We fit upper-limb sockets for adults who have lost a hand. Bought powered hands cost more than most of our users can pay, so we want our own: a myoelectric prosthetic right hand with five moving digits.

1. Each finger and the thumb closes and opens under its own power. The thumb can also be set flat beside the palm, out to the side, or against the fingers.
2. Wrist face to middle fingertip: 225 mm at most. Thickness through the knuckles: 55 mm at most. Mass without socket and battery: 360 g at most.
3. Each digit lifts 0.3 kg on its pad. The four fingers together carry a 5 kg shopping bag, and survive a 40 N push against them when open. The thumb survives 15 N.
4. A full fist closes in 3 s or less, unloaded. The whole grip never exceeds 50 N.
5. A grip holds without current. With flat cells, a helper can still free the user's hand with a common tool.
6. The socket's wrist unit has a flat 50 mm face. Four M3 screws come up from it at 40 x 12 mm. Its nose and our lead need an opening of 23 x 9 mm, centred 3.4 mm behind the middle of the screws.
7. The forearm holds two lithium cells (7.4 V, 5 A), the switch and two electrodes with conditioned outputs. Its lead ends in a 12-way latching plug of 1.25 mm pitch, 1 A a contact. All other electronics go in the hand.
8. Worn all day under a soft glove, with sweat and dust, but never immersed.
9. We need 30 hands a year, with parts and bought items under €600 a hand.
10. We are a small digital fabrication lab with a few machine tools. There is no money for moulds, and two technicians assemble with hand tools.

The designer's answer:

**What the loads ask of a finger**

1. Lifting 0.3 kg takes 2.9 N at the pad. The 40 N push is 10 N a finger, and the bag is 12.5 N a finger. A grip must hold without current, so these loads must stop at something that cannot be driven backward.

2. One motor bends each finger. The two outer phalanges are one piece. A crossed coupling link, pinned behind the knuckle and in front of the middle joint, curls them as the knuckle bends. A second motor per finger would mean nine motors to buy, not five.

**Push rod, not cord**

3. A cord only pulls, so a spring must open the finger, and it works against the grip. The lifting margin in point 6 is about 5 %, or 0.02 N m at the knuckle, and a spring strong enough to open the finger in its glove would use it up. I use a threaded rod, which pulls and pushes. A drive link joins it to the lobes of the proximal segment.

4. The thread is 5/32 in Whitworth, pitch 0.794 mm. Its lead angle is 4.2° and its friction angle 6.4° at a friction of 0.1, so it locks itself.

**Where four motors go**

5. Motor, screw and nut in line need at least 61 mm under each seat: motor and tags 27, shaft 10, stroke 19.5, nut 4.7. That fills the palm down to the wrist bar and buries the output shaft, where no screwdriver reaches it. I stand each motor behind its finger instead, shaft down, 29 mm behind the rod. The knuckle bar becomes 49 mm deep, within the 55 mm. Two meshing gears would have to be far wider than the 20 mm between fingers, so two idlers bridge the gap in a case 13.6 mm wide.

6. Payload and closing time settle the motor, an N20 gearmotor of 75:1.
   - Rod pull: 39 N mm x 0.8 x 14/18 / 0.45 mm = 54 N rated, 106 N at the current limit.
   - Index knuckle: 54 N x 8.4 mm, the least lever, less friction = 0.43 N m.
   - Pad: with the tip turning too, it moves as on a 138 mm arm, so 0.43 / 0.138 = 3.1 N.
   - Time: 23.1 mm at 8.9 mm/s = 2.6 s for the middle finger.
   
   A 100:1 motor would take 3.4 s. A 50:1 would lift only about two thirds.

7. The 10 N push puts about 160 N on the middle finger's rod (10 N x 166 mm / 10.3 mm). The gear nut passes it through a PTFE washer to an aluminium gear plate, so none reaches the gearbox.

8. At full bend and the current limit, the index drive link pulls the rod sideways with about 200 N (86 N of rod pull x 20.1 / 8.9). A shoe behind the rod's eye slides in a slot of the finger base and takes this, so the thread only pulls and pushes.

9. Each motor gear has a slotted stub, reached from under the bar through a hole up to 7 mm deep. With flat cells, 19 to 23 turns of an offset screwdriver open a finger.

**A thumb that is set by hand**

10. A sixth motor for the swivel would add 10 g, a bridge and cost. The thumb is lifted 1.7 mm and turned instead. A 3.5 N spring holds one of three notches, at -45°, 0 and 45°, on a hardened pin. With flat cells the thumb is swung away in the same manner.

11. The finger drive would stick out two ways from a thumb that swings. A worm and a sector of a 23-tooth wheel lie along the base in a housing about 15 mm wide. An N20 of 100:1 gives 0.39 N m rated, and 73° in 0.7 s. The worm's lead angle is 5.0° against 6.1° of friction, so it also locks.

12. The post is a 6 mm steel axle leaning back 34°. It is brazed into a steel foot that is screwed to the wrist plate, so the thumb's load enters the metal plate, not the end of the plastic wrist bar.

**Frame, wrist and wiring**

13. The frame is a C: an arched knuckle bar, one upright and the wrist bar. The upright stands outside the socket's four screws, so an M2.5 screw of its own ties it to the wrist plate. I estimate 284 N on it under the 40 N push, against about 690 N to pull its insert out.

14. The board, 32.4 x 21.8 mm, lies in the wrist bar. Five bridges limit each motor to 0.83 A: 5 x 0.83 = 4.2 A, over five contacts each way. Each digit's position comes from counting its motor's commutation ripples. Encoders would bring some 24 finger wires; the groove in the frame is 4.2 mm wide and holds eight.

**Making 30 a year**

- Frame, bases, thumb lid, segments and drive links: sintered PA12. A mould of, say, €3,000 would cost €100 a hand in its first year, for one piece. On our printer holes come out small, so fitting holes are drawn under size and reamed.
- Coupling links: phosphor bronze plate, laser-cut and reamed, running directly on steel pins.
- Gear plate and wrist plate: aluminium 6061, milled and anodised against sweat. Gear cover: laser-cut aluminium.
- Push rods, thumb axle and sector: 42CrMo4. Rods are threaded, milled and nickel-plated.
- Gear nut brass, idlers acetal, motor gear aluminium 7075, all hobbed. Worm and rod bush: turned bronze. Idler sleeves: turned stainless.
- Thumb crank and foot: laser-cut steel. Thumb hub: aluminium 7075, turned, milled and anodised. Worm bushes: turned acetal. Swivel spring: wound stainless.
- Bought: five gearmotors, 30 hardened 2 mm pins, 31 sintered bushes, a spring pin, a dowel, screws, washers, inserts and connectors. The board is four-layer FR4, varnished.

**Assembly and service**

1. Ream the prints; press in bushes and set inserts.
2. Screw the motor to its gear plate; add rear sleeve, gears, washer and grease. Close with the bushed cover and front sleeve.
3. Put the base over the motor, screw it to the case and wind in the rod.
4. Set each drive into the bar and screw it from above. Pin on link, proximal, distal and drive link.
5. Work from little finger to index, because pins enter from the thumb side. Repair strips in the reverse order, so the little finger is the slowest to replace.
6. Fit the post and its pin, then the finished thumb, spring, washer and screw.
7. Lay the finger leads under their keepers and the thumb's in a slack loop. Screw the board to the wrist plate, plug the leads in, and screw the plate to the frame and the post's foot.

**Check against the brief**

1. Five powered digits, three thumb settings: met.
2. Length 203 of 225 mm, knuckles 49 of 55 mm: met. Mass: 305 g budgeted, up to about 335 g expected; 360 g isn't shown until all pieces are added up and a hand is weighed.
3. Lifting 0.3 kg: 3.1 N from a finger and about 3.5 N from the thumb against 2.9 N, at the worst angle; to be tested, as the glove's stiffness and the finger's own weight may take up the thin margin. Then the lift must use more than the rated current, for which the motor's heat has to be worked out. Bag: with a knuckle bar 11.5 mm high behind the little finger's pocket, I estimate 5 mm of give and nearly 40 MPa in a corner of that pocket. Sintered PA12 breaks at about 48 MPa, too near for a bag that swings, so I allow 24 MPa. The bar's underside therefore lies 5 mm lower, which costs about 15 g: 40 MPa x (11.5 / 16.5)² = 19 MPa; to be tested. Pushes of 40 N and 15 N: stresses in upright, digits and post to be worked out, then tested.
4. Fist: 2.6 s over the full range at the motors' free speed; to be tested, as friction in gears and thread slows them. Below 6.4 V (7.4 V x 2.6 / 3) it takes over 3 s in any case, so the rod's stroke must become shorter. Grip limit: missed. The controller lowers the current to stay under 45 N; to be tested. Should it fail, the index alone presses with 33 N at full bend (86 N x 35 mm / 91 mm), and two fingers pass 50 N. Before release the finger levers must be evened out over the bend, so that the bridges' fixed limit alone keeps the grip under 50 N. At 12.5 N a finger, the index's lever at full bend must come down from 35 mm to under 10.7 mm (12.5 N x 91 mm / 106 N), and stay above 8.4 mm elsewhere; new places for lobe pin, rod and drive link have to be worked out for this. Levers that are merely shorter would no longer lift 0.3 kg, and some bend may be lost, so lift and fist must then be checked again.
5. Holding without current: missed for the thumb, which a pull of about 5.4 N along its post lifts out of its notch. Thread and worm lock at a friction of 0.1, but below about 0.08 the worm no longer locks by itself; to be tested with its grease and under vibration. Release: only 46 to 51 mm lie between the stubs and the wrist bar, too little for an ordinary screwdriver, so it takes an offset one; its reach under the glove and the effort against the gearbox are to be tested.
6. Wrist pattern 40 x 12 mm, opening 23 x 9 mm and 3.4 mm behind its middle: met.
7. Supply: 4.2 A of 5 A, and 0.83 A of 1 A a contact, met. Bridges and controller have still to be laid out on the board.
8. Sweat and dust: gear cases are shut and the board is varnished, but the linkage is open and relies on the glove. To be tested. The thumb's blackened steel, its dowel and spring pin, and the base screws and their washers would rust, so they must be nickel-plated or stainless.
9. Cost: not costed, so €600 a hand isn't shown; all parts must be quoted before release. Small brushed motors without encoders, a hand-set thumb and printed pieces serve it.
10. No moulds, hand assembly: met.

Trade-offs I accept: the thumb presses with only about 7 N at its worst, even at the current limit, which limits a pinch. There is no overload clutch.

One question stays open: closed fingertips stop about 30 to 40 mm in front of the palm, so a thin handle hangs as in a hook. The fitters must say whether this is a full fist; if not, the joints need more bend.

One thing I don't accept: a pull of about 5.4 N along the thumb's post (3.5 N x 4.8 / 3.1) lifts the thumb out of its notch, and a hot cup could fall. Before release the hub needs a catch that blocks the lift until the user or a helper opens it, with the same hand that then lifts the thumb. Its shape has to be worked out and tried with users: it must open through the glove, close by itself in each notch and clear the motor housing. The model below doesn't have this catch yet, nor the evened-out finger levers, nor the rustproof steel parts.

design.py (build123d, millimetres) builds the pieces and their assembly, and ends with product, the parts list, where each made piece names the folder of its shop programs. Its other words: bodies: what moves as one, the first standing still; joins: how the copies of a body hold; joints: a tree, each at 0 in the pose drawn; stops: copies that meet at the end of a range; loops: pins that close a linkage; couples: gears, screws, belts and cables; springs: their two ends; cables: drawn only; order: each copy with the way it comes from, and how far; show: about six seconds of the product at work; stands: false if it is held, hung or bolted down; mounted: what a wall, door or bench holds; carries: the load of its use; yearly: how many are made in a year; spec: the ratings, loads, sizes and flows of such a product; drives: what moves each axis; tools: tool points with their payload. Part 1 of 3:

FILE: design.py
"""A myoelectric prosthetic right hand with five linkage digits."""
import math
from types import SimpleNamespace as Sizes

from build123d import *


# Outlines are lists of corners (u, v) or (u, v, radius). A digit's sizes are (y, z): y to the back of the hand, z to the tip.

# Frame
DEPTH = 33
WRIST_T = 5.8
WRIST_LEFT, WRIST_RIGHT, WRIST_R = -41.5, 27.2, 5
WRIST_BEVEL = (8, 5, 1.5)  # off its far corner, where the thumb swings back
UPRIGHT_BELLY = (-46.2, 30)
UPRIGHT_FOOT, UPRIGHT_HEAD = (-34, WRIST_T), (-43.7, 49.5)  # inner face
ARCH_CENTRE, ARCH_R = (-0.5, -45), 99  # underside of the knuckle bar, low enough to carry a bag past the little finger's pocket
BAR_END_Z, BAR_R = 54.6, 7.5
BAR_DEPTH, BAR_TAPER = 49, 4.5  # the bar reaches back under the motors, where its end draws in
KEEL_WAY, KEEL_BEVEL = (-0.1, 1, -0.115), 35  # and thickens toward the back
FLARE_BELLY, FLARE_HEAD = 7.5, 12.5  # the upright swells outward toward the back
GUSSET_Z, GUSSET_SHEAR = 40, 0.45  # and runs back into the bar

# Hardened pins, knurled at one end, and the sintered bushes that they run in
PIN_D, PIN_RUN, PIN_FREE, KNURL_D, KNURL_L = 2, 2.05, 2.4, 2.08, 1.8
PIVOT_BUSH_D, PIVOT_BUSH_L, PIVOT_BUSH_BORE, PIVOT_BUSH_SEAT = 3, 2, 2.04, 2.95
REAM_STOCK = 0.02  # sintered holes come out 0.1 to 0.3 small, and those that fit are reamed; drawn this much under size
LEAD_IN = 0.3
SIDE_PLAY = 0.3

# Linkages. From the knuckle: middle joint, lobe pin, anchor of the coupling link, section of the web between the cheeks. From the middle joint: crank pin.
LONG = Sizes(middle=(5.7, 43.7), lobe=(-8.5, 29), anchor=(7.5, 8), crank=(-9.5, 7.5), core=13.6, width=19, back=14.5, step=6.5, lean=0,
             web=[(12, 18), (20, 18), (20, 38.7), (12, 38.7)])
SHORT = Sizes(middle=(5.7, 33.2), lobe=(-7.5, 18.5), anchor=(6.5, 8), crank=(-8.5, 7.5), core=12.2, width=17.2, back=14.5, step=6.5, lean=0,
              web=[(6, 23), (20, 26.8), (20, 33), (12, 33), (11.5, 28.5), (8.5, 26.7), (6, 26)])
STOUT = Sizes(middle=(5.5, 37), lobe=(-8, 22.5), anchor=(7.5, 7.5), crank=(-8, 8), core=13.6, width=18.4, back=13.5, step=9, lean=-7,
              web=[(11, 13.5), (20, 13.5), (20, 32), (11, 32)])

# Distal segments: width, and the outline above the root from the back over the tip to the front
LONG_TIP = Sizes(width=15, side=[(6, 42, 30), (-10, 67.5, 4.5), (-17.5, 61, 4.5), (-14, 50, 14), (-6, 32.5, 1), (-9, 24, 8), (-7.5, 13, 20)])
MIDDLE_TIP = Sizes(width=15, side=[(6.5, 46, 30), (-9, 70.5, 4.5), (-16.5, 65, 4.5), (-13.5, 54, 14), (-6, 36.5, 1), (-9.5, 27.5, 8), (-7.5, 13, 20)])
LITTLE_TIP = Sizes(width=13, side=[(6, 36, 24), (-5.5, 55, 3.8), (-12.5, 50.5, 3.8), (-10, 41, 12), (-4.5, 29, 1), (-7, 21, 8), (-6.5, 13, 20)])
THUMB_TIP = Sizes(width=17.5, side=[(8, 15, 26), (-2.5, 41.5, 4.5), (-13.5, 39, 5.5), (-13.5, 28, 10), (-7.5, 18, 14), (-8, 11.5, 3)])
TIP_EDGE_R = 2.4
TIP_WALL, TIP_SOLID, POWDER_HOLE = 1.6, 16, 5  # hollow above the root; the powder leaves through the back
ROOT_BACK, ROOT_LOW = 5, 4.5  # the root lug, behind and below the middle joint
SHOULDER = [(-14, 11.6), (-5, 11.4, 4), (2, 9, 5), (ROOT_BACK + 1, 4.8), (12, 4.8)]
LOBE_ROOM = [(-14, 11), (-3, 11), (-5.8, 13.3), (-14, 15)]  # beside the root, for the cheeks of the closed finger
FORK_W, FORK_R, FORK_SLOT = 8.4, 3, 3.6

# Proximal segments
CHEEK_HALF, CHEEK_LOW, CHEEK_EDGE_R = 7, 5.5, 1.5

# Drive links (the H-shaped blocks): centres, width, the bridge's ends from the lower pin
LONG_H = Sizes(length=22, width=12, bridge=(9.5, 13.5))
MIDDLE_H = Sizes(length=24.5, width=12, bridge=(10.5, 14.5))
LITTLE_H = Sizes(length=11.5, width=10, bridge=(4, 8))
THUMB_H = Sizes(length=12, width=12, bridge=(4, 8))
H_T, H_SLOT = 5, 2.2
H_RELIEF = 1.5  # off the back of the bridge, for the rod's shoe

# Coupling links
LINK_T, LINK_W, LINK_EYE_R = 3, 3.2, 2.9

# Finger bases: knuckle height, top of the rod's guide, the foot's width and height
LONG_BASE = Sizes(knuckle=14.5, guide=23.5, foot=(18, 5), linkage=LONG)
MIDDLE_BASE = Sizes(knuckle=20, guide=26.5, foot=(18, 5), linkage=LONG)
LITTLE_BASE = Sizes(knuckle=10, guide=21.5, foot=(15, 2.4), linkage=SHORT)
KNUCKLE_Y, BASE_FRONT, BASE_BACK = 15.5, 8.5, 28.7
FOOT_GAP = 0.2  # the foot stands clear of the bar, on the gear case alone
BASE_SLOT, SLOT_FLOOR, SLOT_BACK = 4, 5.6, 26.4
GUIDE_W, GUIDE_BEVEL, GUIDE_BACK = 11.6, (1.5, 3.5), 13  # the rod's guide rises behind the drive link
TOWER_W, TOWER_L, TOWER_H, TOWER_ROOF, TOWER_R, TOWER_PLAY = 12.2, 14.6, 28.8, 1.2, 1.5, 0.25  # motor housing
OPEN_STOP = 14.3  # the housing's roof stands this far above the knuckle at least, and stops the opening finger
LEAD_X, LEAD_Z, DUCT, DUCT_WALL = -4.1, 26, (2, 1.1), 1  # the motor's leads run down inside the housing
LUG_Y, LUG_R, LUG_H = 45.4, 3.3, 7.5  # takes the rear screw

# Fingers: seat on the bar (x, z), splay, the seat's two ends, range of the knuckle
FINGERS = {
    "index": Sizes(seat=(20.6, 64.2), splay=10, ends=(-9.3, 9.2), base=LONG_BASE, drive=LONG_H, range=(-12, 78)),
    "middle": Sizes(seat=(0, 68), splay=0, ends=(-9.7, 10), base=MIDDLE_BASE, drive=MIDDLE_H, range=(-12, 78)),
    "ring": Sizes(seat=(-21.8, 65.2), splay=-10, ends=(-9.7, 9.7), base=LONG_BASE, drive=LONG_H, range=(-12, 78)),
    "little": Sizes(seat=(-41.2, 59.3), splay=-20, ends=(-6.6, 9.5), base=LITTLE_BASE, drive=LITTLE_H, range=(-18, 72)),
}

# Push rods; their thread is 5/32 in Whitworth, the coarsest standard one of this size
ROD_Y, ROD_D, ROD_PITCH, ROD_FLANK, ROD_L, ROD_CHAMFER = 5.5, 4, 0.794, 27.5, 37.3, 0.5
ROD_THREAD_D, ROD_THREAD_PLAY = 3.97, 0.04  # the rod is cut this much under size, for its nickel and to run free in the tapped nut
TONGUE_T, TONGUE_L, EYE_END_R = 1.6, 3.6, 2.05
ROD_THREAD_L, ROD_THREAD_DEPTH = ROD_L - TONGUE_L - 0.5, 0.64 * ROD_PITCH
# Behind the eye the tongue ends in a shoe, which slides in the base and takes the drive link's side pull off the rod
SHOE_W, SHOE_Y, SHOE_Z, SHOE_D, SHOE_R, SHOE_PLAY = 7.6, (4.7, 5.9), (-2.5, 0.6), 13.2, 1, 0.08

# N20 gearmotor
MOTOR_W, MOTOR_T, GEARBOX_L, CAN_L, TAG_L, TAG_APART = 12, 10, 9, 15, 3, 8
SHAFT_D, SHAFT_FLAT, SHAFT_L, BOSS_D, BOSS_H, MOTOR_HOLES = 3, 2.5, 10, 4, 0.8, 9
MOTOR_PLAY = 0.1
MOTOR_SCREW, MOTOR_SCREW_L, MOTOR_SCREW_HEAD, MOTOR_SCREW_HOLE, MOTOR_SCREW_SINK = 1.6, 3, 3, 1.8, 3.6  # ISO 7046 M1.6

# Finger gears, each set shut in a greased case that is let into the knuckle bar
MODULE, PRESSURE_ANGLE, BACKLASH = 0.5, 20, 0.05
NUT_TEETH, NUT_SHIFT, IDLER_TEETH, MOTOR_TEETH = 14, 0.3, 21, 18
FRONT_IDLER_Y = ROD_Y + MODULE * ((NUT_TEETH + IDLER_TEETH) / 2 + NUT_SHIFT)
REAR_IDLER_Y = FRONT_IDLER_Y + MODULE * IDLER_TEETH
MOTOR_Y = REAR_IDLER_Y + MODULE * (IDLER_TEETH + MOTOR_TEETH) / 2
IDLERS_Y = (FRONT_IDLER_Y, REAR_IDLER_Y)
GEAR_PLATE_T, GEAR_ROOM, COVER_T, GEAR_GAP, END_PLAY = 1.5, 4, 1, 0.3, 0.1
GEAR_FLOOR = GEAR_PLATE_T + GEAR_ROOM
CASE_H = GEAR_FLOOR + COVER_T
CASE_SIDE, CASE_WALL, CASE_NOSE, CASE_PLAY = [(4.9, 1.4, 2.5), (6.8, 13, 10), (6.8, 26, 10), (6, 42, 2.9)], 0.8, 3.8, 0.25  # half its outline; the walls begin at the nose
GEAR_HUB_D, GEAR_HUB_L = 7, 0.3
GEAR_L = GEAR_ROOM - 2 * END_PLAY
STUB_D, STUB_L, RELEASE_SLOT = 6, 5.6, 1  # the motor gear's stub, slotted for a screwdriver: this opens the finger without current
NUT_JOURNAL_D, NUT_JOURNAL_L, NUT_PLAY = 5.2, 1.3, 0.1
NUT_ROOM = 0.45  # round the nut's teeth, where the case is open to the sintered bar
BUSH_D, BUSH_FLANGE_D, BUSH_FLANGE_T = 6.6, 7.6, 0.3
BORE_CHAMFER = 0.2  # a flanged bush clears the radius at the root of its journal
THRUST_WASHER = (4.2, 6, 0.2)  # between the nut and the gear plate
NUT_L = GEAR_ROOM - BUSH_FLANGE_T - THRUST_WASHER[2] - NUT_PLAY
SLEEVE_D, SLEEVE_PLAY, SLEEVE_BORE, SLEEVE_HEAD_D, SLEEVE_HEAD_T = 4, 0.04, 2.7, 5, 1.2  # axles of the idlers, and dowels of cover, base and frame
SLEEVE_L = CASE_H - END_PLAY
RUN, PRESS = 0.05, 0.03  # play of a journal, interference in metal
D_BORE_PLAY = 0.04

# Screws and heat-set inserts. Inserts: thread, length; their hole is 1 wider than the thread.
SMALL_INSERT, BASE_INSERT, WRIST_INSERT = (2, 3), (2.5, 4), (3, 4)
INSERT_SPARE = 0.7
SMALL_HOLE, SMALL_HEAD, SMALL_SCREW_L = 2.2, 4.5, 5  # ISO 10642 M2
BUTTON_HEAD = (4.7, 1.4, 1.5)  # ISO 7380 M2.5: across, high, key
BASE_SCREW_L, BASE_SCREW_HOLE, LUG_WASHER = 12, 2.9, (2.7, 6, 0.5)  # ISO 7089 M2.5
UPRIGHT_INSERT, UPRIGHT_SCREW_L, UPRIGHT_SCREW_HEAD = (2.5, 5.7), 8, 5.6  # ISO 10642 M2.5; holds the upright down on the wrist plate against the fingers' load

# Thumb
POST_AT, POST_LEAN, POST_D = (20.3, 6.3), 34, 6
THUMB_HEIGHT, THUMB_SWING = 17, 22  # up the post, about the post
THUMB_POST = (0.4, -17)  # from the knuckle
THUMB_RANGE = (-5, 68)
THUMB_SIDE = [(-5.5, -24.5, 2), (6, -30), (6, -9), (11, -9), (11, 11, 3), (4, 11, 3), (1, 4, 2), (-5.5, 3.5, 2.5)]
THUMB_SLOT_FLOOR = -5
CRANK_PIN_Y = -9  # from the knuckle

# Thumb drive
WORM_MODULE, SECTOR_TEETH, SECTOR_T, SECTOR_X, SECTOR_HUB_R, SECTOR_BACKLASH = 0.7, 23, 2.4, -3.2, 6.3, 0.05
SECTOR_SPAN = tuple(pitches * 360 / SECTOR_TEETH for pitches in (-5.5, 1.5))
CRANK_T, CRANK_HUB_R, CRANK_EYE_R, DRIVE_PIN_AT, DRIVE_PIN_L = 1.5, 3.5, 2.4, (4.1, -30), 5  # drive pin: radius, angle
SECTOR_HUB_L = -SECTOR_X - SECTOR_T / 2 - CRANK_T / 2
# The sector's teeth pass beside the coupling link: a pad behind the crank keeps the sector on its side, and a bush on the anchor pin the link on the other
SECTOR_WALL_X, CRANK_PAD_R, CRANK_PAD_X = SECTOR_X - SECTOR_T / 2 - END_PLAY, 2.4, CRANK_T / 2 + SIDE_PLAY - END_PLAY
LINK_SPACER_L = 3
SECTOR_ROOT_R = WORM_MODULE * (SECTOR_TEETH / 2 - 1.25)
FLANK_SPREAD = math.degrees(math.acos(CRANK_HUB_R / SECTOR_ROOT_R))
WORM_PD, WORM_L, WORM_JOURNAL_D, WORM_JOURNAL_L, WORM_BACKLASH, WORM_LEAD = 8, 7, 4.6, 1.8, 0.04, math.pi * WORM_MODULE
WORM_Y = (WORM_MODULE * SECTOR_TEETH + WORM_PD) / 2
WORM_ANGLE = math.degrees(math.atan(WORM_MODULE / WORM_PD))
WORM_BUSH_D, WORM_FLANGE_D, WORM_FLANGE_T = 6, 7.5, 0.5  # the worm runs in two bushes, in milled seats; the motor floats on it
THUMB_MOTOR_Z, BED_PLAY, THUMB_WALL, LID_T, EAR_T, EAR_R = -6.5, 0.15, 1.2, 2.8, 1.8, 3.1
LID_SCREWS = [(1.8, -24.6), (WORM_Y + 10, -2)]

# The post is a steel axle, brazed into a foot that is let into the wrist bar and screwed to the wrist plate
POST_H, POST_ROOT, BRAZE_GAP = THUMB_HEIGHT - STOUT.core / 2, 3.8, 0.05  # to the thumb's base; below the wrist bar's top
FOOT_W, FOOT_Y, FOOT_T, FOOT_R = 9.5, (1.1, 23), 5, 3
FOOT_SCREWS, FOOT_SCREW, FOOT_SCREW_L, FOOT_SCREW_HEAD = [(19.5, 12.3), (19.5, 19.5)], 3, 6, 6.72  # ISO 10642 M3

# Swivel lock. A spring holds one of the hub's notches on the axle's pin; lifted by its base, the thumb turns to the next. Heights are from the base's underside.
SWIVEL_NOTCHES, SWIVEL_LIFT = (-45, 0, 45), 1.7  # flat hand, sideways, opposed
SWIVEL_RANGE = (SWIVEL_NOTCHES[0], SWIVEL_NOTCHES[-1])
NOTCH_ANGLES = [swivel - SWIVEL_RANGE[0] for swivel in SWIVEL_NOTCHES]  # on the hub, from the knuckle toward the back
AXLE_D, AXLE_SHOULDER, AXLE_L = 5, 3.6, 13.5
STOP_PIN_D, STOP_PIN_L, STOP_PIN_SEAT, STOP_HEIGHT, STOP_REACH = 2.5, 10, 2.48, 1.5, 7.3
NOTCH_REACH, NOTCH_LAND, NOTCH_R = 8.1, 1.2, 1
HUB_D, HUB_TIGHT, FAN_R, FAN_HALF, FAN_BED = 8.2, 0.06, 9, 3, 0.1  # the hub's fan keys it in the base, and is bedded in epoxy
HUB_L = AXLE_L - SWIVEL_LIFT
SPRING_WIRE, SPRING_D, SPRING_COILS, SPRING_FREE, SPRING_L, SPRING_SEAT_D = 0.5, 6.3, 2.5, 8, 4.9, 6.6  # presses with 3.5 N
AXLE_WASHER, AXLE_SCREW, AXLE_SCREW_L, AXLE_HOLE_L = (2.7, 8, 0.8), 2.5, 5, 6  # DIN 9021 M2.5

# Wrist plate and board bay
PLATE_T, PLATE_X, PLATE_Y, PLATE_R = 3, (-41, 24), (2.8, DEPTH), 2
LIP_T, LIP_BACK = 1, 8.5
WRIST_CENTRE, WRIST_HOLES, WRIST_HOLE = (-8.6, 18.5), (40, 12), 3.4  # four M3, within the face of a 50 mm wrist unit
WINDOW, WINDOW_R = (23, 9), 3  # the forearm's plug comes up through the plate, and the wrist unit's nose locates in it
BAY_X, BAY_Y, BAY_H, BAY_R = (-25.1, 7.9), (4, 32), 4.9, 1.5
BOARD_AT, BOARD_SIZE, BOARD_T, BOARD_R = (WRIST_CENTRE[0], 15.1), (32.4, 21.8), 0.8, 1
BOARD_HOLES, BOARD_HOLE, PAD_D, PAD_H, BOARD_SCREW_L = [(-13.3, -3.8), (13.3, -3.8)], 2.2, 4.6, 1.1, 4

# Sockets on the board, (x, y, the way the mouth or latch faces): JST SH for the motors, and a latching JST GH on the underside
SOCKET_PITCH, SOCKET_Y = 6, 8.2
MOTOR_SOCKETS = {name: ((k - 2) * SOCKET_PITCH, SOCKET_Y, 90) for k, name in enumerate([*FINGERS, "thumb"])}
SOCKET_L, SOCKET_H, CONTACT_PITCH, PLUG_L, PLUG_IN, PLUG_H = 4.2, 2.9, 1, 5, 3, 1.8
SUPPLY_AT, SUPPLY_PINS, SUPPLY_SIZE = (0, 6.8), 12, (18.25, 4.25, 4.05)

# Cable ways. The fingers' leads lie under keepers in a groove along the back of bar and upright: (x, z).
WIRE_D, WIRE_APART, WIRE_BEND = 0.8, 1, 2.5
CABLE_WAY = [(16, 55.1), (-5, 57.6), (-30, 54.7), (-54.6, 45.7), (-37.3, 2.4), (-31, 2.4)]
GROOVE_W, GROOVE_DEPTH, GROOVE_BEND, DROP_W = 4.2, 2.9, 12, 3.4
KEEPER_L, KEEPER_T, KEEPER_SLIT, KEEPERS = 2.5, 1, 0.7, (0.08, 0.26, 0.44, 0.66, 0.82)  # places: shares of the way
TAG_SIDE, SLEEVE_OD = 1.3, 2.2  # a lead beside its tag; the sleeve over the thumb's pair
CLIP_X, CLIP_BACK, CLIP_WALL, THUMB_LOOP = (9, 13), 37.5, 1.2, (26, 42.5, 9)  # grips that sleeve behind the wrist bar; the far corner of its slack loop

LOW = (Align.CENTER, Align.CENTER, Align.MIN)
HIGH = (Align.CENTER, Align.CENTER, Align.MAX)


def outline(corners):
    """A closed outline through its corners, each rounded by its own radius."""
    with BuildSketch() as sketch:
        with BuildLine():
            if any(len(c) > 2 for c in corners):
                FilletPolyline([c[:2] for c in corners], radius=[c[2] if len(c) > 2 else 0 for c in corners], close=True)
            else:
                Polyline(corners, close=True)
        make_face()
    face = sketch.sketch.face()
    return face if face.normal_at().Z > 0 else -face


def between(xs, ys, radius=0):
    """A rectangle between two limits each way."""
    return outline([(x, y, radius) if radius else (x, y) for x, y in ((xs[0], ys[0]), (xs[1], ys[0]), (xs[1], ys[1]), (xs[0], ys[1]))])


def polar(radius, angle):
    return radius * math.cos(math.radians(angle)), radius * math.sin(math.radians(angle))


def turned(point, angle):
    return polar(math.hypot(*point), math.degrees(math.atan2(point[1], point[0])) + angle)


def wedge(radius, start, end):
    """A fan from the origin that holds the circle of that radius between two angles."""
    return outline([(0, 0), *(polar(1.2 * radius, start + (end - start) * k / 4) for k in range(5))])


def belt(a, radius_a, b, radius_b):
    """Two circles and the tangents between them."""
    way = math.degrees(math.atan2(b[1] - a[1], b[0] - a[0]))
    spread = math.degrees(math.acos((radius_a - radius_b) / math.dist(a, b)))
    on = lambda centre, radius, angle: Vector(centre) + Vector(polar(radius, way + angle))
    with BuildSketch() as sketch:
        with BuildLine():
            ThreePointArc(on(a, radius_a, spread), on(a, radius_a, 180), on(a, radius_a, -spread))
            Line(on(a, radius_a, -spread), on(b, radius_b, -spread))
            ThreePointArc(on(b, radius_b, -spread), on(b, radius_b, 0), on(b, radius_b, spread))
            Line(on(b, radius_b, spread), on(a, radius_a, spread))
        make_face()
    return sketch.sketch


def tip_radius(teeth, shift=0, module=MODULE):
    return module * (teeth / 2 + 1 + shift)


def gear_outline(teeth, shift=0, backlash=BACKLASH, module=MODULE):
    """Involute teeth, the first on +x."""
    alpha, pitch = math.radians(PRESSURE_ANGLE), module * teeth / 2
    base, tip, root = pitch * math.cos(alpha), tip_radius(teeth, shift, module), pitch - module * (1.25 - shift)
    involute = lambda a: math.tan(a) - a
    half = lambda r: math.degrees((math.pi / 2 + 2 * shift * math.tan(alpha)) / teeth - backlash / (2 * pitch) + involute(alpha) - involute(math.acos(min(base / r, 1))))
    flank = [max(base, root), (max(base, root) + tip) / 2, tip]
    with BuildSketch() as sketch:
        with BuildLine():
            for k in range(teeth):
                at = 360 * k / teeth
                for side in (-1, 1):
                    ThreePointArc(*(polar(r, at + side * half(r)) for r in flank))
                    if base > root:
                        Line(polar(root, at + side * half(root)), polar(base, at + side * half(root)))
                ThreePointArc(*(polar(tip, at + side * half(tip)) for side in (-1, 0, 1)))
                ThreePointArc(polar(root, at + half(root)), polar(root, at + 180 / teeth), polar(root, at + 360 / teeth - half(root)))
        make_face()
    return sketch.sketch


def d_bore():
    """Bore for the N20's 3 mm shaft, flat to +y."""
    with BuildSketch() as sketch:
        Circle((SHAFT_D + D_BORE_PLAY) / 2)
        with Locations((0, SHAFT_FLAT - SHAFT_D / 2 + D_BORE_PLAY / 2)):
            Rectangle(2 * SHAFT_D, SHAFT_D, align=(Align.CENTER, Align.MIN), mode=Mode.SUBTRACT)
    return sketch.sketch


def case_outline(more=0):
    """A finger's gear case seen from above, grown or shrunk all round."""
    face = outline([*CASE_SIDE, *((-x, y, radius) for x, y, radius in reversed(CASE_SIDE))])
    return Face(face.outer_wire().offset_2d(more)) if more else face


def pin_mouths(points, width):
    """Both ends of pin holes through a piece of that width, each looking outward."""
    return [Plane((side * width / 2, y, z), z_dir=(side, 0, 0)).location for y, z in points for side in (-1, 1)]


def pin_seats(points, width):
    """Holes in which a pin is fast."""
    with BuildPart() as holes:
        for mouth in pin_mouths(points, width):
            with Locations(mouth):
                Cylinder((PIN_D - REAM_STOCK) / 2, width / 2, align=HIGH)
                Cone(PIN_D / 2 - LEAD_IN, PIN_D / 2 + LEAD_IN, 2 * LEAD_IN, align=HIGH)
    return holes.part


def bush_seats(point, width):
    """A free hole for a pin, with a seat for a bush at each end."""
    with BuildPart() as holes:
        with Locations(*pin_mouths([point], width)):
            Cylinder(PIN_FREE / 2, width / 2, align=HIGH)
            Cylinder((PIVOT_BUSH_SEAT - REAM_STOCK) / 2, PIVOT_BUSH_L, align=HIGH)
            Cone(PIVOT_BUSH_D / 2 - LEAD_IN, PIVOT_BUSH_D / 2 + LEAD_IN, 2 * LEAD_IN, align=HIGH)
    return holes.part


def seat(finger):
    return Pos(finger.seat[0], 0, finger.seat[1]) * Rot(0, finger.splay, 0)


def seat_ends(finger):
    return [((p := (seat(finger) * Pos(s, 0, 0)).position).X, p.Z) for s in finger.ends]


def fork_pin(linkage):
    """The crank pin of the distal segment, from the knuckle."""
    return turned((linkage.middle[0] + linkage.crank[0], linkage.middle[1] + linkage.crank[1]), linkage.lean)


def link_length(linkage):
    return math.dist(linkage.anchor, fork_pin(linkage))


def lower_pin(lobe, y, drive):
    """Where a drive link that hangs on the lobe pin meets the line y."""
    return y, lobe[1] - math.sqrt(drive.length ** 2 - (lobe[0] - y) ** 2)


def back_face(z):
    """The y of the frame's back at a height."""
    return DEPTH + (BAR_DEPTH - DEPTH) * min(max((z - WRIST_T) / (GUSSET_Z - WRIST_T), 0), 1)


def lane(inward):
    """The corners of the cable way, shifted toward the inside of its bends."""
    corners = [Vector(c) for c in CABLE_WAY]
    normals = [Vector(0, 0, 1).cross(b - a).normalized() for a, b in zip(corners, corners[1:])]
    return [c + (m + n) * (inward / (1 + m.dot(n))) for c, m, n in zip(corners, normals[:1] + normals, normals + normals[-1:])]


def lead_drop(finger, corners, x=LEAD_X):
    """How far under a finger's seat its leads meet a lane, and the lane's corners from there on."""
    seen = [(seat(finger).inverse() * Pos(c.X, 0, c.Y)).position for c in corners]
    k = next(k for k, p in enumerate(seen) if p.X < x)
    a, b = seen[k - 1], seen[k]
    return -a.Z - (b.Z - a.Z) * (x - a.X) / (b.X - a.X), corners[k:]


def foot_outline(more=0):
    return between((POST_AT[0] - FOOT_W / 2 - more, POST_AT[0] + FOOT_W / 2 + more), (FOOT_Y[0] - more, FOOT_Y[1] + more), FOOT_R + more)


CRANK_PIN = lower_pin(turned(STOUT.lobe, STOUT.lean), CRANK_PIN_Y, THUMB_H)
POST = Pos(*POST_AT, WRIST_T) * Rot(-POST_LEAN, 0, 0)
WRIST_SCREWS = [(WRIST_CENTRE[0] + i * WRIST_HOLES[0] / 2, WRIST_CENTRE[1] + j * WRIST_HOLES[1] / 2) for i in (-1, 1) for j in (-1, 1)]
UPRIGHT_SCREW_AT, COVER_SCREW_AT = ((WRIST_LEFT + UPRIGHT_FOOT[0]) / 2, WRIST_CENTRE[1]), (WRIST_SCREWS[-1][0], WRIST_CENTRE[1])
BOARD_SCREWS = [(BOARD_AT[0] + x, BOARD_AT[1] + y) for x, y in BOARD_HOLES]
WINDOW_AT = (BOARD_AT[0] + SUPPLY_AT[0], BOARD_AT[1] + SUPPLY_AT[1])
WIRE_Z = PAD_H + BOARD_T + SOCKET_H / 2
THUMB_SLIT_X, CLIP_Y = BOARD_AT[0] + MOTOR_SOCKETS["thumb"][0], CLIP_BACK - CLIP_WALL - SLEEVE_OD / 2


def cable_groove():
    """Along the back of bar and upright, with the keepers left standing."""
    def skin(depth):
        line = [(DEPTH - depth, 0), (DEPTH - depth, WRIST_T), (BAR_DEPTH - depth, GUSSET_Z, GROOVE_BEND), (BAR_DEPTH - depth, 80)]
        with BuildPart() as band:
            with BuildSketch(Plane.YZ):
                add(outline([*line, (BAR_DEPTH + 1, 80), (BAR_DEPTH + 1, 0)]))
            extrude(amount=80, both=True)
        return band.part

    with BuildLine() as path:
        FilletPolyline(CABLE_WAY, radius=WIRE_BEND + GROOVE_W / 2)
    way = path.wire()
    with BuildPart() as keepers:
        with BuildSketch(Plane.XZ):
            with Locations(*(Pos(way @ t) * Rot(0, 0, way.tangent_angle_at(t)) for t in KEEPERS)):
                add(between((-KEEPER_L / 2, KEEPER_L / 2), (-GROOVE_W, GROOVE_W / 2 - KEEPER_SLIT)))
        extrude(amount=-BAR_DEPTH - 1)
        add(skin(KEEPER_T), mode=Mode.INTERSECT)
    with BuildPart() as groove:
        with BuildSketch(Plane.XZ):
            add(Face(way.offset_2d(GROOVE_W / 2)))
        extrude(amount=BAR_DEPTH + 1, dir=(0, 1, 0))
        add(skin(GROOVE_DEPTH), mode=Mode.INTERSECT)
        add(keepers.part, mode=Mode.SUBTRACT)
    return groove.part


def make_frame():
    seats = [p for f in reversed(FINGERS.values()) for p in seat_ends(f)]
    right, splay = seats[-1][0], FINGERS["little"].splay
    head = lambda flare: tuple(Vector(seats[0]) - Vector(polar(flare, -splay)))[:2]
    left, top = head(FLARE_HEAD + 2)
    bevel = (right - 10, BAR_END_Z - 10 * math.tan(math.radians(KEEL_BEVEL)))
    with BuildPart() as bar:
        with BuildSketch(Plane.XZ):
            add(outline([(left, top), *seats[1:], (right, BAR_END_Z), bevel, (left, GUSSET_Z)]))
        extrude(amount=-BAR_DEPTH)
        with BuildSketch():
            add(outline([(left, 0), (right, 0, BAR_R), (right, DEPTH + 1, 10), (right - BAR_TAPER, BAR_DEPTH, 3), (left, BAR_DEPTH)]))
        extrude(amount=80, mode=Mode.INTERSECT)
        with BuildSketch(Plane.XZ):
            with Locations(ARCH_CENTRE):
                Circle(ARCH_R)
        extrude(amount=2 * BAR_DEPTH, dir=KEEL_WAY, mode=Mode.SUBTRACT)
    with BuildPart() as frame:
        # Upright and wrist bar
        with BuildSketch(Plane.XZ):
            add(outline([(left, 0), (left, top), UPRIGHT_HEAD, UPRIGHT_FOOT, (WRIST_RIGHT, WRIST_T), (WRIST_RIGHT, 0)]))
        extrude(amount=-DEPTH)
        fillet(frame.edges().filter_by(Axis.Z).group_by(Axis.X)[-1].sort_by(Axis.Y)[0], WRIST_R)
        with BuildSketch(Plane.YZ.offset(WRIST_RIGHT)):
            add(outline([(DEPTH - WRIST_BEVEL[1], WRIST_T), (DEPTH, WRIST_T - WRIST_BEVEL[2]), (DEPTH, WRIST_T)]))
        extrude(amount=-WRIST_BEVEL[0], mode=Mode.SUBTRACT)
        with BuildSketch(Plane.XZ.offset(-DEPTH)):
            add(outline([(left, WRIST_T), (left, UPRIGHT_HEAD[1]), UPRIGHT_HEAD, UPRIGHT_FOOT]))
        extrude(amount=(BAR_DEPTH - DEPTH) * math.hypot(1, GUSSET_SHEAR), dir=(-GUSSET_SHEAR, 1, 0))
        add(bar.part)
        with BuildSketch(Plane.YZ):
            add(outline([(DEPTH, WRIST_T), (BAR_DEPTH, WRIST_T), (BAR_DEPTH, GUSSET_Z)]))
        extrude(amount=80, both=True, mode=Mode.SUBTRACT)
        # The upright's outer face
        for y, belly, flare in ((0, 0, 0), (BAR_DEPTH, FLARE_BELLY, FLARE_HEAD)):
            with BuildSketch(Plane.XZ.offset(-y)):
                with BuildLine():
                    ThreePointArc((WRIST_LEFT, 0), (UPRIGHT_BELLY[0] - belly, UPRIGHT_BELLY[1]), head(flare))
                    Polyline(head(flare), (left, 70), (-80, 70), (-80, -5), (WRIST_LEFT, -5), (WRIST_LEFT, 0))
                make_face()
        loft(ruled=True, mode=Mode.SUBTRACT)
        # Rooms of the gear cases and their nuts; holes for rod, dowel, insert and release stub; the rear insert; the way down for the leads
        for finger in FINGERS.values():
            on = Plane(seat(finger))
            extrude(on * case_outline(CASE_PLAY), CASE_H, dir=-on.z_dir, mode=Mode.SUBTRACT)
            loft([on.offset(-z) * case_outline(CASE_PLAY + LEAD_IN - z) for z in (0, LEAD_IN)], ruled=True, mode=Mode.SUBTRACT)
            with Locations(on * Pos(0, ROD_Y, -CASE_H)):
                Cylinder(tip_radius(NUT_TEETH, NUT_SHIFT) + NUT_ROOM, CASE_H - GEAR_PLATE_T + GEAR_GAP, align=LOW, mode=Mode.SUBTRACT)
            with Locations(on * Pos(0, 0, -CASE_H)):
                for y, diameter in ((ROD_Y, ROD_D + 2 * SIDE_PLAY), (FRONT_IDLER_Y, SLEEVE_HEAD_D - REAM_STOCK), (REAR_IDLER_Y, BASE_INSERT[0] + 1), (MOTOR_Y, STUB_D + 2 * SIDE_PLAY)):
                    with Locations((0, y)):
                        CounterSinkHole(diameter / 2, diameter / 2 + LEAD_IN, 15, 90)
            with Locations(on * Pos(0, LUG_Y, 0)):
                Cylinder((BASE_INSERT[0] + 1) / 2, BASE_INSERT[1] + INSERT_SPARE, align=HIGH, mode=Mode.SUBTRACT)
            with Locations(on * Pos(LEAD_X - (DROP_W - DUCT[0]) / 2, BAR_DEPTH, 0)):
                Box(DROP_W, 2 * GROOVE_DEPTH, 2 * lead_drop(finger, lane(0))[0], mode=Mode.SUBTRACT)
        add(cable_groove(), mode=Mode.SUBTRACT)
        # Board bay, the channel that brings the fingers' leads in, and the slit and clip for the thumb's
        with BuildSketch():
            add(between(BAY_X, BAY_Y, BAY_R))
            add(between((CABLE_WAY[-2][0], BAY_X[0] + BAY_R), (DEPTH - GROOVE_DEPTH, BAY_Y[1])))
        extrude(amount=BAY_H, mode=Mode.SUBTRACT)
        with BuildSketch():  # the groove's end is open to the wrist plate
            add(between((CABLE_WAY[-2][0] + (GROOVE_W - SLEEVE_OD) / 2, CABLE_WAY[-1][0] + GROOVE_W / 2), (BAY_Y[1], DEPTH)))
        extrude(amount=CABLE_WAY[-1][1], mode=Mode.SUBTRACT)
        with Locations((THUMB_SLIT_X, DEPTH)):
            Box(SLEEVE_OD, 2 * GROOVE_DEPTH, WIRE_Z + SLEEVE_OD / 2, align=LOW, mode=Mode.SUBTRACT)
        with BuildSketch(Plane.YZ.offset(CLIP_X[0])):
            add(outline([(DEPTH, 1), (CLIP_BACK, 1, 1), (CLIP_BACK, WRIST_T - 0.4, 1), (DEPTH, WRIST_T - 0.4)]))
            with Locations((CLIP_Y, WIRE_Z)):
                Circle(SLEEVE_OD / 2, mode=Mode.SUBTRACT)
                Rectangle(0.7 * SLEEVE_OD, WRIST_T, align=(Align.CENTER, Align.MAX), mode=Mode.SUBTRACT)
        extrude(amount=CLIP_X[1] - CLIP_X[0])
        # Room for the post's foot, which goes in from below
        extrude(foot_outline(CASE_PLAY), FOOT_T, mode=Mode.SUBTRACT)
        with BuildSketch(Plane(POST)):
            add(belt((0, 0), POST_D / 2 + CASE_PLAY, (0, (FOOT_T + CASE_PLAY) * math.sin(math.radians(POST_LEAN))), POST_D / 2 + CASE_PLAY))
        extrude(amount=POST_ROOT + 2, mode=Mode.SUBTRACT)
        with BuildSketch(Plane(POST)):
            Circle(POST_D / 2 + CASE_PLAY)
        extrude(amount=-POST_ROOT, mode=Mode.SUBTRACT)
        # Inserts
        for places, (thread, length) in ((WRIST_SCREWS, WRIST_INSERT), ([UPRIGHT_SCREW_AT], UPRIGHT_INSERT), ([COVER_SCREW_AT], SMALL_INSERT)):
            with Locations(*places):
                Cylinder((thread + 1) / 2, length + INSERT_SPARE, align=LOW, mode=Mode.SUBTRACT)
    return frame.part


def make_wrist_plate():
    with BuildPart() as plate:
        with BuildSketch():
            add(between(PLATE_X, PLATE_Y, PLATE_R))
            with Locations(WINDOW_AT):
                RectangleRounded(*WINDOW, WINDOW_R, mode=Mode.SUBTRACT)
        extrude(amount=-PLATE_T)
        with BuildSketch(Plane.XY.offset(-LIP_T)):
            add(between(PLATE_X, (0, LIP_BACK)))
        extrude(amount=-PLATE_T, mode=Mode.SUBTRACT)
        with Locations(*BOARD_SCREWS):
            Cylinder(PAD_D / 2, PAD_H, align=LOW)
            Hole(SMALL_INSERT[0] / 2)  # M2
        with Locations(*WRIST_SCREWS):
            Hole(WRIST_HOLE / 2)
        for places, hole, head in (([UPRIGHT_SCREW_AT], BASE_SCREW_HOLE, UPRIGHT_SCREW_HEAD), ([COVER_SCREW_AT], SMALL_HOLE, SMALL_HEAD), (FOOT_SCREWS, WRIST_HOLE, FOOT_SCREW_HEAD)):
            with Locations(*(Pos(x, y, -PLATE_T) * Rot(180, 0, 0) for x, y in places)):
                CounterSinkHole(hole / 2, head / 2, counter_sink_angle=90)
    return plate.part


def make_board():
    with BuildPart() as board:
        with BuildSketch():
            RectangleRounded(*BOARD_SIZE, BOARD_R)
            with Locations(*BOARD_HOLES):
                Circle(BOARD_HOLE / 2, mode=Mode.SUBTRACT)
        extrude(amount=BOARD_T)
    return board.part


GUIDE_AT, GUIDE_SLOT = (0, ROD_Y + sum(SHOE_Y) / 2), (SHOE_W + SIDE_PLAY, SHOE_Y[1] - SHOE_Y[0] + SHOE_PLAY)


def finger_base(sizes):
    """Origin on the seat, at the front of the bar."""
    knuckle, core = (KNUCKLE_Y, sizes.knuckle), sizes.linkage.core
    ay, az = anchor = (KNUCKLE_Y + sizes.linkage.anchor[0], sizes.knuckle + sizes.linkage.anchor[1])
    pocket, height = (MOTOR_T + 2 * TOWER_PLAY, MOTOR_W + 2 * TOWER_PLAY), max(TOWER_H, sizes.knuckle + OPEN_STOP)
    wall, lips = MOTOR_Y + pocket[1] / 2, ROD_Y + SHOE_Y[0]
    with BuildPart() as base:
        with BuildSketch(Plane.YZ):
            add(outline([(BASE_FRONT, 0), (BASE_BACK, 0), (BASE_BACK, az + 3.2, 3), (ay - 3, az + 3.2, 3), (KNUCKLE_Y + 1.5, sizes.knuckle + 4, 2), (BASE_FRONT, sizes.knuckle + 2.5, 2.5)]))
        extrude(amount=core / 2, both=True)
        with BuildSketch(Plane.XY.offset(FOOT_GAP)):
            add(between((-sizes.foot[0] / 2, sizes.foot[0] / 2), (BASE_FRONT, BASE_BACK)))
        extrude(amount=sizes.foot[1] - FOOT_GAP)
        # The rod's guide
        with BuildSketch(Plane.YZ):
            add(outline([(BASE_FRONT, 0), (KNUCKLE_Y + 2, 0), (KNUCKLE_Y + 2, sizes.knuckle + 4), (GUIDE_BACK, sizes.guide, 1),
                         (BASE_FRONT + GUIDE_BEVEL[0], sizes.guide), (BASE_FRONT, sizes.guide - GUIDE_BEVEL[1])]))
        extrude(amount=GUIDE_W / 2, both=True)
        with BuildSketch():
            with Locations(GUIDE_AT):
                Rectangle(*(size - REAM_STOCK for size in GUIDE_SLOT))
            with Locations((0, lips)):
                Rectangle(H_SLOT, 2 * (lips - BASE_FRONT), align=(Align.CENTER, Align.MAX))
                Rectangle(BASE_SLOT, 2 * SHOE_R)
        extrude(amount=sizes.guide, mode=Mode.SUBTRACT)
        # Motor housing with the duct for the leads and the lug for the rear screw
        with BuildPart() as tower:
            with BuildSketch():
                with Locations((0, MOTOR_Y)):
                    RectangleRounded(TOWER_W, TOWER_L, TOWER_R)
                add(between((-TOWER_W / 2, LEAD_X + DUCT[0] / 2 + DUCT_WALL), (MOTOR_Y, wall + DUCT[1] + DUCT_WALL), DUCT_WALL))
            extrude(amount=height)
            chamfer(tower.faces().sort_by(Axis.Z)[-1].edges(), TOWER_ROOF / 3)
        with BuildSketch():
            add(outline([(-TOWER_W / 2, wall), (LUG_R, wall), (LUG_R, LUG_Y + LUG_R, LUG_R), (-TOWER_W / 2, LUG_Y + LUG_R, DUCT_WALL)]))
        extrude(amount=LUG_H)
        with Locations((0, MOTOR_Y, 0)):
            Box(*pocket, height - TOWER_ROOF, align=LOW, mode=Mode.SUBTRACT)
        with BuildSketch(Plane.YZ.offset(LEAD_X)):
            add(outline([(wall, 0), (BAR_DEPTH, 0), (wall + DUCT[1], LUG_H - 1), (wall + DUCT[1], height - TOWER_ROOF), (wall, height - TOWER_ROOF)]))
        extrude(amount=DUCT[0] / 2, both=True, mode=Mode.SUBTRACT)
        # Slot for the coupling link
        with BuildSketch(Plane.YZ):
            add(between((0, SLOT_BACK), (SLOT_FLOOR, 50)))
        extrude(amount=BASE_SLOT / 2, both=True, mode=Mode.SUBTRACT)
        add([bush_seats(knuckle, core), pin_seats([anchor], core)], mode=Mode.SUBTRACT)
        # Insert of the front screw; seat on the rear sleeve's head, and the driver's way to it; hole of the rear screw
        with Locations(Pos(0, FRONT_IDLER_Y, 0) * Rot(180, 0, 0)):
            CounterBoreHole(BASE_SCREW_HOLE / 2, (BASE_INSERT[0] + 1) / 2, BASE_INSERT[1] + INSERT_SPARE, SLOT_FLOOR)
        with Locations(Pos(0, REAR_IDLER_Y, 0) * Rot(180, 0, 0)):
            CounterSinkHole((SLEEVE_HEAD_D - REAM_STOCK) / 2, SLEEVE_HEAD_D / 2 + LEAD_IN, counter_sink_angle=90)
        with Locations((0, REAR_IDLER_Y, SLEEVE_HEAD_T)):
            Cylinder(BUTTON_HEAD[0] / 2 + SIDE_PLAY, height, align=LOW, mode=Mode.SUBTRACT)
        with Locations((0, LUG_Y, LUG_H)):
            Hole(BASE_SCREW_HOLE / 2, LUG_H)
    return base.part


def make_finger_base():
    return finger_base(LONG_BASE)


def make_middle_base():
    return finger_base(MIDDLE_BASE)


def make_little_base():
    return finger_base(LITTLE_BASE)


def proximal(linkage):
    """Two cheeks and the web behind them. Origin on the knuckle."""
    (jy, jz), (ly, lz), back = linkage.middle, linkage.lobe, linkage.back
    heel = [(-CHEEK_HALF, -CHEEK_LOW, 4.5), (CHEEK_HALF, -CHEEK_LOW, 4.5), (CHEEK_HALF, linkage.step - 1.5, 1), (back, linkage.step, 2)]
    ear = [(back, jz - 4, 16), (jy + 1.5, jz + 4.5, 4), (jy - 7, jz + 4.6, 3), (jy - 7, jz + 0.3, 1)]
    lobe = [(jy - 15, jz - 2.5, 9), (ly - 5.8, jz - 9.5, 7), (ly - 4.3, lz - 4, 3.5), (-CHEEK_HALF, lz - 4.8, 0.8)]
    with BuildPart() as segment:
        with BuildSketch(Plane.YZ):
            add(outline(heel + ear + lobe))
        extrude(amount=linkage.width / 2, both=True)
        fillet(segment.faces().filter_by(Axis.X).edges(), CHEEK_EDGE_R)
        with BuildSketch(Plane.YZ):
            add(between((-20, 20), (-10, jz + 10)))
            add(outline(linkage.web), mode=Mode.SUBTRACT)
        extrude(amount=linkage.core / 2 + SIDE_PLAY, both=True, mode=Mode.SUBTRACT)
        add(pin_seats([(0, 0), linkage.lobe, linkage.middle], linkage.width), mode=Mode.SUBTRACT)
    return segment.part


def make_proximal():
    return proximal(LONG)


def make_little_proximal():
    return proximal(SHORT)


def make_thumb_proximal():
    return proximal(STOUT)


def distal(tip, linkage):
    """The two outer phalanges in one piece, with the root lug and the fork for the coupling link. Origin on the middle joint."""
    cy, cz = linkage.crank
    side = outline([(tip.side[-1][0], -ROOT_LOW, 3), (ROOT_BACK, -ROOT_LOW, 3), *tip.side])
    with BuildPart() as segment:
        with BuildSketch(Plane.YZ):
            add(side)
        extrude(amount=tip.width / 2, both=True)
        fillet(segment.faces().filter_by(Axis.X).edges(), TIP_EDGE_R)
        # Hollow, and its outlet
        with BuildSketch(Plane.YZ):
            add(Face(side.outer_wire().offset_2d(-TIP_WALL)))
            add(between((-20, 20), (-10, TIP_SOLID)), mode=Mode.SUBTRACT)
        extrude(amount=tip.width / 2 - TIP_WALL, both=True, mode=Mode.SUBTRACT)
        with Locations(Pos(0, 0, TIP_SOLID + POWDER_HOLE) * Rot(-90, 0, 0)):
            Cylinder(POWDER_HOLE / 2, 2 * ROOT_BACK, align=LOW, mode=Mode.SUBTRACT)
        with BuildSketch(Plane.YZ):
            add(outline([*SHOULDER, (SHOULDER[-1][0], -10), (SHOULDER[0][0], -10)]))
        extrude(amount=tip.width, both=True, mode=Mode.SUBTRACT)
        for way in (-1, 1):
            with BuildSketch(Plane.YZ.offset(way * linkage.core / 2)):
                add(outline(LOBE_ROOM))
            extrude(amount=way * tip.width, mode=Mode.SUBTRACT)
        # Root lug, with a bead and a hollow beside the fork
        with BuildSketch(Plane.YZ):
            add(outline([(cy + 2, -ROOT_LOW, 3), (ROOT_BACK, -ROOT_LOW, 4.4), (ROOT_BACK, 6), (2, 9.5), (cy + 5, 12), (cy + 5, cz + 0.5, 1), (cy + 1.2, cz + 0.5, 1.7), (cy + 1.2, cz - 3.2, 1), (cy + 2, cz - 3.8)]))
        extrude(amount=linkage.core / 2, both=True)
        with BuildSketch(Plane.YZ):
            add(belt(linkage.crank, FORK_R, (cy + 6, cz + 0.5), FORK_R + 1))
        extrude(amount=FORK_W / 2, both=True)
        with BuildSketch(Plane.YZ):
            add(outline([(-20, -6), (2, -6), (-2.2, -0.6, 1.6), (cy + 4.5, cz + 5.5), (-20, cz + 5.5)]))
        extrude(amount=FORK_SLOT / 2, both=True, mode=Mode.SUBTRACT)
        add([bush_seats((0, 0), linkage.core), pin_seats([linkage.crank], FORK_W)], mode=Mode.SUBTRACT)
    return segment.part


def make_distal():
    return distal(LONG_TIP, LONG)


def make_middle_distal():
    return distal(MIDDLE_TIP, LONG)


def make_little_distal():
    return distal(LITTLE_TIP, SHORT)


def make_thumb_distal():
    return distal(THUMB_TIP, STOUT)


def drive_link(sizes):
    """Origin on the lower pin, z toward the lobe pin."""
    with BuildPart() as link:
        with BuildSketch(Plane.YZ):
            add(belt((0, 0), H_T / 2, (0, sizes.length), H_T / 2))
        extrude(amount=sizes.width / 2, both=True)
        with BuildSketch(Plane.YZ):
            add(outline([(-H_T, -H_T), (H_T, -H_T), (H_T / 2, sizes.bridge[0] + H_RELIEF), (0, sizes.bridge[0]), (-H_T, sizes.bridge[0])]))
            add(between((-H_T, H_T), (sizes.bridge[1], sizes.length + H_T)))
        extrude(amount=H_SLOT / 2, both=True, mode=Mode.SUBTRACT)
        add([bush_seats((0, sizes.length), sizes.width), pin_seats([(0, 0)], sizes.width)], mode=Mode.SUBTRACT)
    return link.part


def make_drive_link():
    return drive_link(LONG_H)


def make_middle_drive_link():
    return drive_link(MIDDLE_H)


def make_little_drive_link():
    return drive_link(LITTLE_H)


def make_thumb_drive_link():
    return drive_link(THUMB_H)


def coupling_link(linkage):
    """Lies flat; origin on the anchor pin, x toward the crank pin."""
    eyes = [(0, 0), (link_length(linkage), 0)]
    with BuildPart() as link:
        with BuildSketch():
            add(between((0, eyes[1][0]), (-LINK_W / 2, LINK_W / 2)))
            with Locations(*eyes):
                Circle(LINK_EYE_R)
            fillet([v for v in vertices() if abs(abs(v.Y) - LINK_W / 2) < 0.01], 1)
            with Locations(*eyes):
                Circle(PIN_RUN / 2, mode=Mode.SUBTRACT)
        extrude(amount=LINK_T)
    return link.part


def make_coupling_link():
    return coupling_link(LONG)


def make_little_coupling_link():
    return coupling_link(SHORT)


def make_thumb_coupling_link():
    return coupling_link(STOUT)


def rod_head():
    """Tongue and shoe, seen from above."""
    half = [(TONGUE_T / 2, -ROD_D), (TONGUE_T / 2, SHOE_Y[0], SHOE_R), (SHOE_W / 2, SHOE_Y[0]), (SHOE_W / 2, SHOE_Y[1])]
    with BuildSketch() as sketch:
        add(between((-ROD_D, ROD_D), (-ROD_D, 0)))
        Circle(ROD_THREAD_D / 2, mode=Mode.INTERSECT)
        add(between((-SHOE_D, SHOE_D), (0, SHOE_D)))
        Circle(SHOE_D / 2, mode=Mode.INTERSECT)
        add(outline([*half, *((-x, *rest) for x, *rest in reversed(half))]), mode=Mode.INTERSECT)
    return sketch.face()


def make_push_rod():
    """Origin in the eye; the shank is threaded."""
    with BuildPart() as rod:
        extrude(Pos(0, 0, SHOE_Z[0]) * rod_head(), ROD_D / 2 - SHOE_Z[0], dir=(0, 0, 1))
        with Locations((0, 0, SHOE_Z[0])):
            Cylinder(ROD_THREAD_D / 2, ROD_L + SHOE_Z[0], align=HIGH)
        chamfer(rod.edges().filter_by(GeomType.CIRCLE).sort_by(Axis.Z)[0], ROD_CHAMFER)
        with BuildSketch(Plane.XY.offset(-TONGUE_L)):
            Rectangle(2 * ROD_D, 2 * ROD_D)
            Rectangle(TONGUE_T, 2 * ROD_D, mode=Mode.SUBTRACT)
        extrude(amount=SHOE_Z[0] + TONGUE_L, mode=Mode.SUBTRACT)
        with BuildSketch(Plane.YZ):
            add(between((-ROD_D, 0), (0, ROD_D)))
            Circle(EYE_END_R, mode=Mode.SUBTRACT)
            add(between((ROD_D / 2, 2 * ROD_D), (SHOE_Z[1], ROD_D)))
            Circle(PIN_RUN / 2)
        extrude(amount=SHOE_W, both=True, mode=Mode.SUBTRACT)
    return rod.part


def make_gear_nut():
    """Origin under the teeth."""
    with BuildPart() as nut:
        Cylinder(NUT_JOURNAL_D / 2, NUT_JOURNAL_L, align=HIGH)
        chamfer(nut.edges().filter_by(GeomType.CIRCLE).sort_by(Axis.Z)[0], 0.2)
        extrude(gear_outline(NUT_TEETH, NUT_SHIFT), NUT_L, dir=(0, 0, 1))
        Hole(ROD_THREAD_D / 2)  # the rod's thread
    return nut.part


def make_idler():
    with BuildPart() as idler:
        Cylinder(GEAR_HUB_D / 2, GEAR_L, align=LOW)
        extrude(Pos(0, 0, GEAR_HUB_L) * gear_outline(IDLER_TEETH), GEAR_L - 2 * GEAR_HUB_L, dir=(0, 0, 1))
        with Locations((0, 0, GEAR_L)):
            CounterSinkHole((SLEEVE_D + RUN) / 2, (SLEEVE_D + RUN) / 2 + LEAD_IN, counter_sink_angle=90)
    return idler.part


def make_motor_gear():
    with BuildPart() as gear:
        Cylinder(STUB_D / 2, GEAR_L + STUB_L, align=LOW)
        chamfer(gear.edges().filter_by(GeomType.CIRCLE).sort_by(Axis.Z)[-1], LEAD_IN)
        Cylinder(GEAR_HUB_D / 2, GEAR_L, align=LOW)
        extrude(Pos(0, 0, GEAR_HUB_L) * gear_outline(MOTOR_TEETH), GEAR_L - 2 * GEAR_HUB_L, dir=(0, 0, 1))
        extrude(d_bore(), GEAR_L + STUB_L, mode=Mode.SUBTRACT)
        with Locations((0, 0, GEAR_L + STUB_L)):
            Box(STUB_D, RELEASE_SLOT, RELEASE_SLOT, align=HIGH, mode=Mode.SUBTRACT)
    return gear.part

def make_idler_sleeve():
    """Origin under the head."""
    with BuildPart() as sleeve:
        Cylinder((SLEEVE_D - SLEEVE_PLAY) / 2, SLEEVE_L, align=HIGH)
        Cylinder((SLEEVE_HEAD_D - SLEEVE_PLAY) / 2, SLEEVE_HEAD_T, align=LOW)
        rims = sleeve.edges().filter_by(GeomType.CIRCLE).sort_by(Axis.Z)
        chamfer([rims[0], rims[-1]], LEAD_IN)
        Hole(SLEEVE_BORE / 2)
    return sleeve.part


def flanged_bush(journal, outside, length, flange, flange_t):
    """Origin under the flange."""
    with BuildPart() as bush:
        Cylinder(flange / 2, flange_t, align=LOW)
        Cylinder(outside / 2, length, align=HIGH)
        chamfer(bush.edges().filter_by(GeomType.CIRCLE).sort_by(Axis.Z)[0], LEAD_IN)
        with Locations((0, 0, flange_t)):
            CounterSinkHole((journal + RUN) / 2, (journal + RUN) / 2 + BORE_CHAMFER, counter_sink_angle=90)
    return bush.part


def make_rod_bush():  # carries the gear nut
    return flanged_bush(NUT_JOURNAL_D, BUSH_D + PRESS, COVER_T, BUSH_FLANGE_D, BUSH_FLANGE_T)


def make_worm_bush():
    return flanged_bush(WORM_JOURNAL_D, WORM_BUSH_D, WORM_JOURNAL_L - WORM_FLANGE_T, WORM_FLANGE_D, WORM_FLANGE_T)


MOTOR_SCREWS = [(0, MOTOR_Y + side * MOTOR_HOLES / 2) for side in (-1, 1)]
PLATE_HOLES = [(ROD_Y, ROD_D + GEAR_GAP), *((y, SLEEVE_D) for y in IDLERS_Y), (MOTOR_Y, BOSS_D + MOTOR_PLAY)]
COVER_HOLES = [(ROD_Y, BUSH_D), *((y, SLEEVE_D) for y in IDLERS_Y), (MOTOR_Y, STUB_D + GEAR_GAP)]


def make_gear_plate():
    """Roof and walls of the gear case; carries motor and base, and its top is level with the seat."""
    with BuildPart() as plate:
        extrude(case_outline(), GEAR_FLOOR, dir=(0, 0, -1))
        with BuildSketch(Plane.XY.offset(-GEAR_PLATE_T)):
            add(case_outline(-CASE_WALL))
            add(between((-10, 10), (0, CASE_NOSE)))
        extrude(amount=-GEAR_ROOM, mode=Mode.SUBTRACT)
        for y, diameter in PLATE_HOLES:
            with Locations((0, y)):
                Hole(diameter / 2)
        with Locations(*(Pos(x, y, -GEAR_PLATE_T) * Rot(180, 0, 0) for x, y in MOTOR_SCREWS)):
            CounterSinkHole(MOTOR_SCREW_HOLE / 2, MOTOR_SCREW_SINK / 2, GEAR_PLATE_T, 90)
    return plate.part


def make_gear_cover():
    with BuildPart() as cover:
        with BuildSketch():
            add(case_outline())
            for y, diameter in COVER_HOLES:
                with Locations((0, y)):
                    Circle(diameter / 2, mode=Mode.SUBTRACT)
        extrude(amount=COVER_T)
    return cover.part


# The thumb's pieces have their origin on its knuckle; x points down the post.
THUMB_TOP = -STOUT.core / 2
THUMB_AXIS = Plane((SECTOR_X, WORM_Y, 0))  # worm and motor
CAN_END = THUMB_MOTOR_Z - GEARBOX_L - CAN_L - BED_PLAY
TAG_END = CAN_END - TAG_L - 0.3
WORM_ROOM = (WORM_L + END_PLAY) / 2 + WORM_FLANGE_T  # half its length, between the bushes' seats
WORM_END = (WORM_L + END_PLAY) / 2 + WORM_JOURNAL_L
WORM_ROOM_R, BED_HALF = WORM_PD / 2 + WORM_MODULE + GEAR_GAP, MOTOR_W / 2 + TOWER_PLAY
MESH_Y = WORM_Y - WORM_BUSH_D / 2 + 0.5  # up to here the base is open to the sector; the teeth press the worm the other way
HOUSING_Y = (WORM_Y - BED_HALF - THUMB_WALL, WORM_Y + BED_HALF + THUMB_WALL)
HOUSING_Z = (TAG_END - THUMB_WALL, WORM_END + THUMB_WALL)
HUB_PLANE = Plane((STOUT.core / 2, *THUMB_POST), x_dir=(0, 0, 1), z_dir=(-1, 0, 0))  # on the base's underside, x toward the knuckle


def trough(diameter):
    """A round bed about the worm's axis, open to the lid."""
    return belt((0, 0), diameter / 2, (-12, 0), diameter / 2)


def housing_side(end):
    """The motor housing seen from the lid; it narrows behind the can."""
    (front, back), heel = HOUSING_Y, HOUSING_Z[0]
    return outline([(front, end), (front, CAN_END - 1, 2), (front + 1.2, heel, 1.5), (back - 1.2, heel, 1.5), (back, CAN_END - 1, 2), (back, end)])


def hub_fan(more=0):
    """The flange of the thumb's hub: a quarter round the notches, with a wall along each side."""
    with BuildSketch() as sketch:
        add(between((-FAN_HALF - more, 2 * FAN_R), (-FAN_HALF - more, 2 * FAN_R)))
        Circle(FAN_R + more, mode=Mode.INTERSECT)
        Circle((HUB_D + HUB_TIGHT) / 2 + more)
    return sketch.sketch
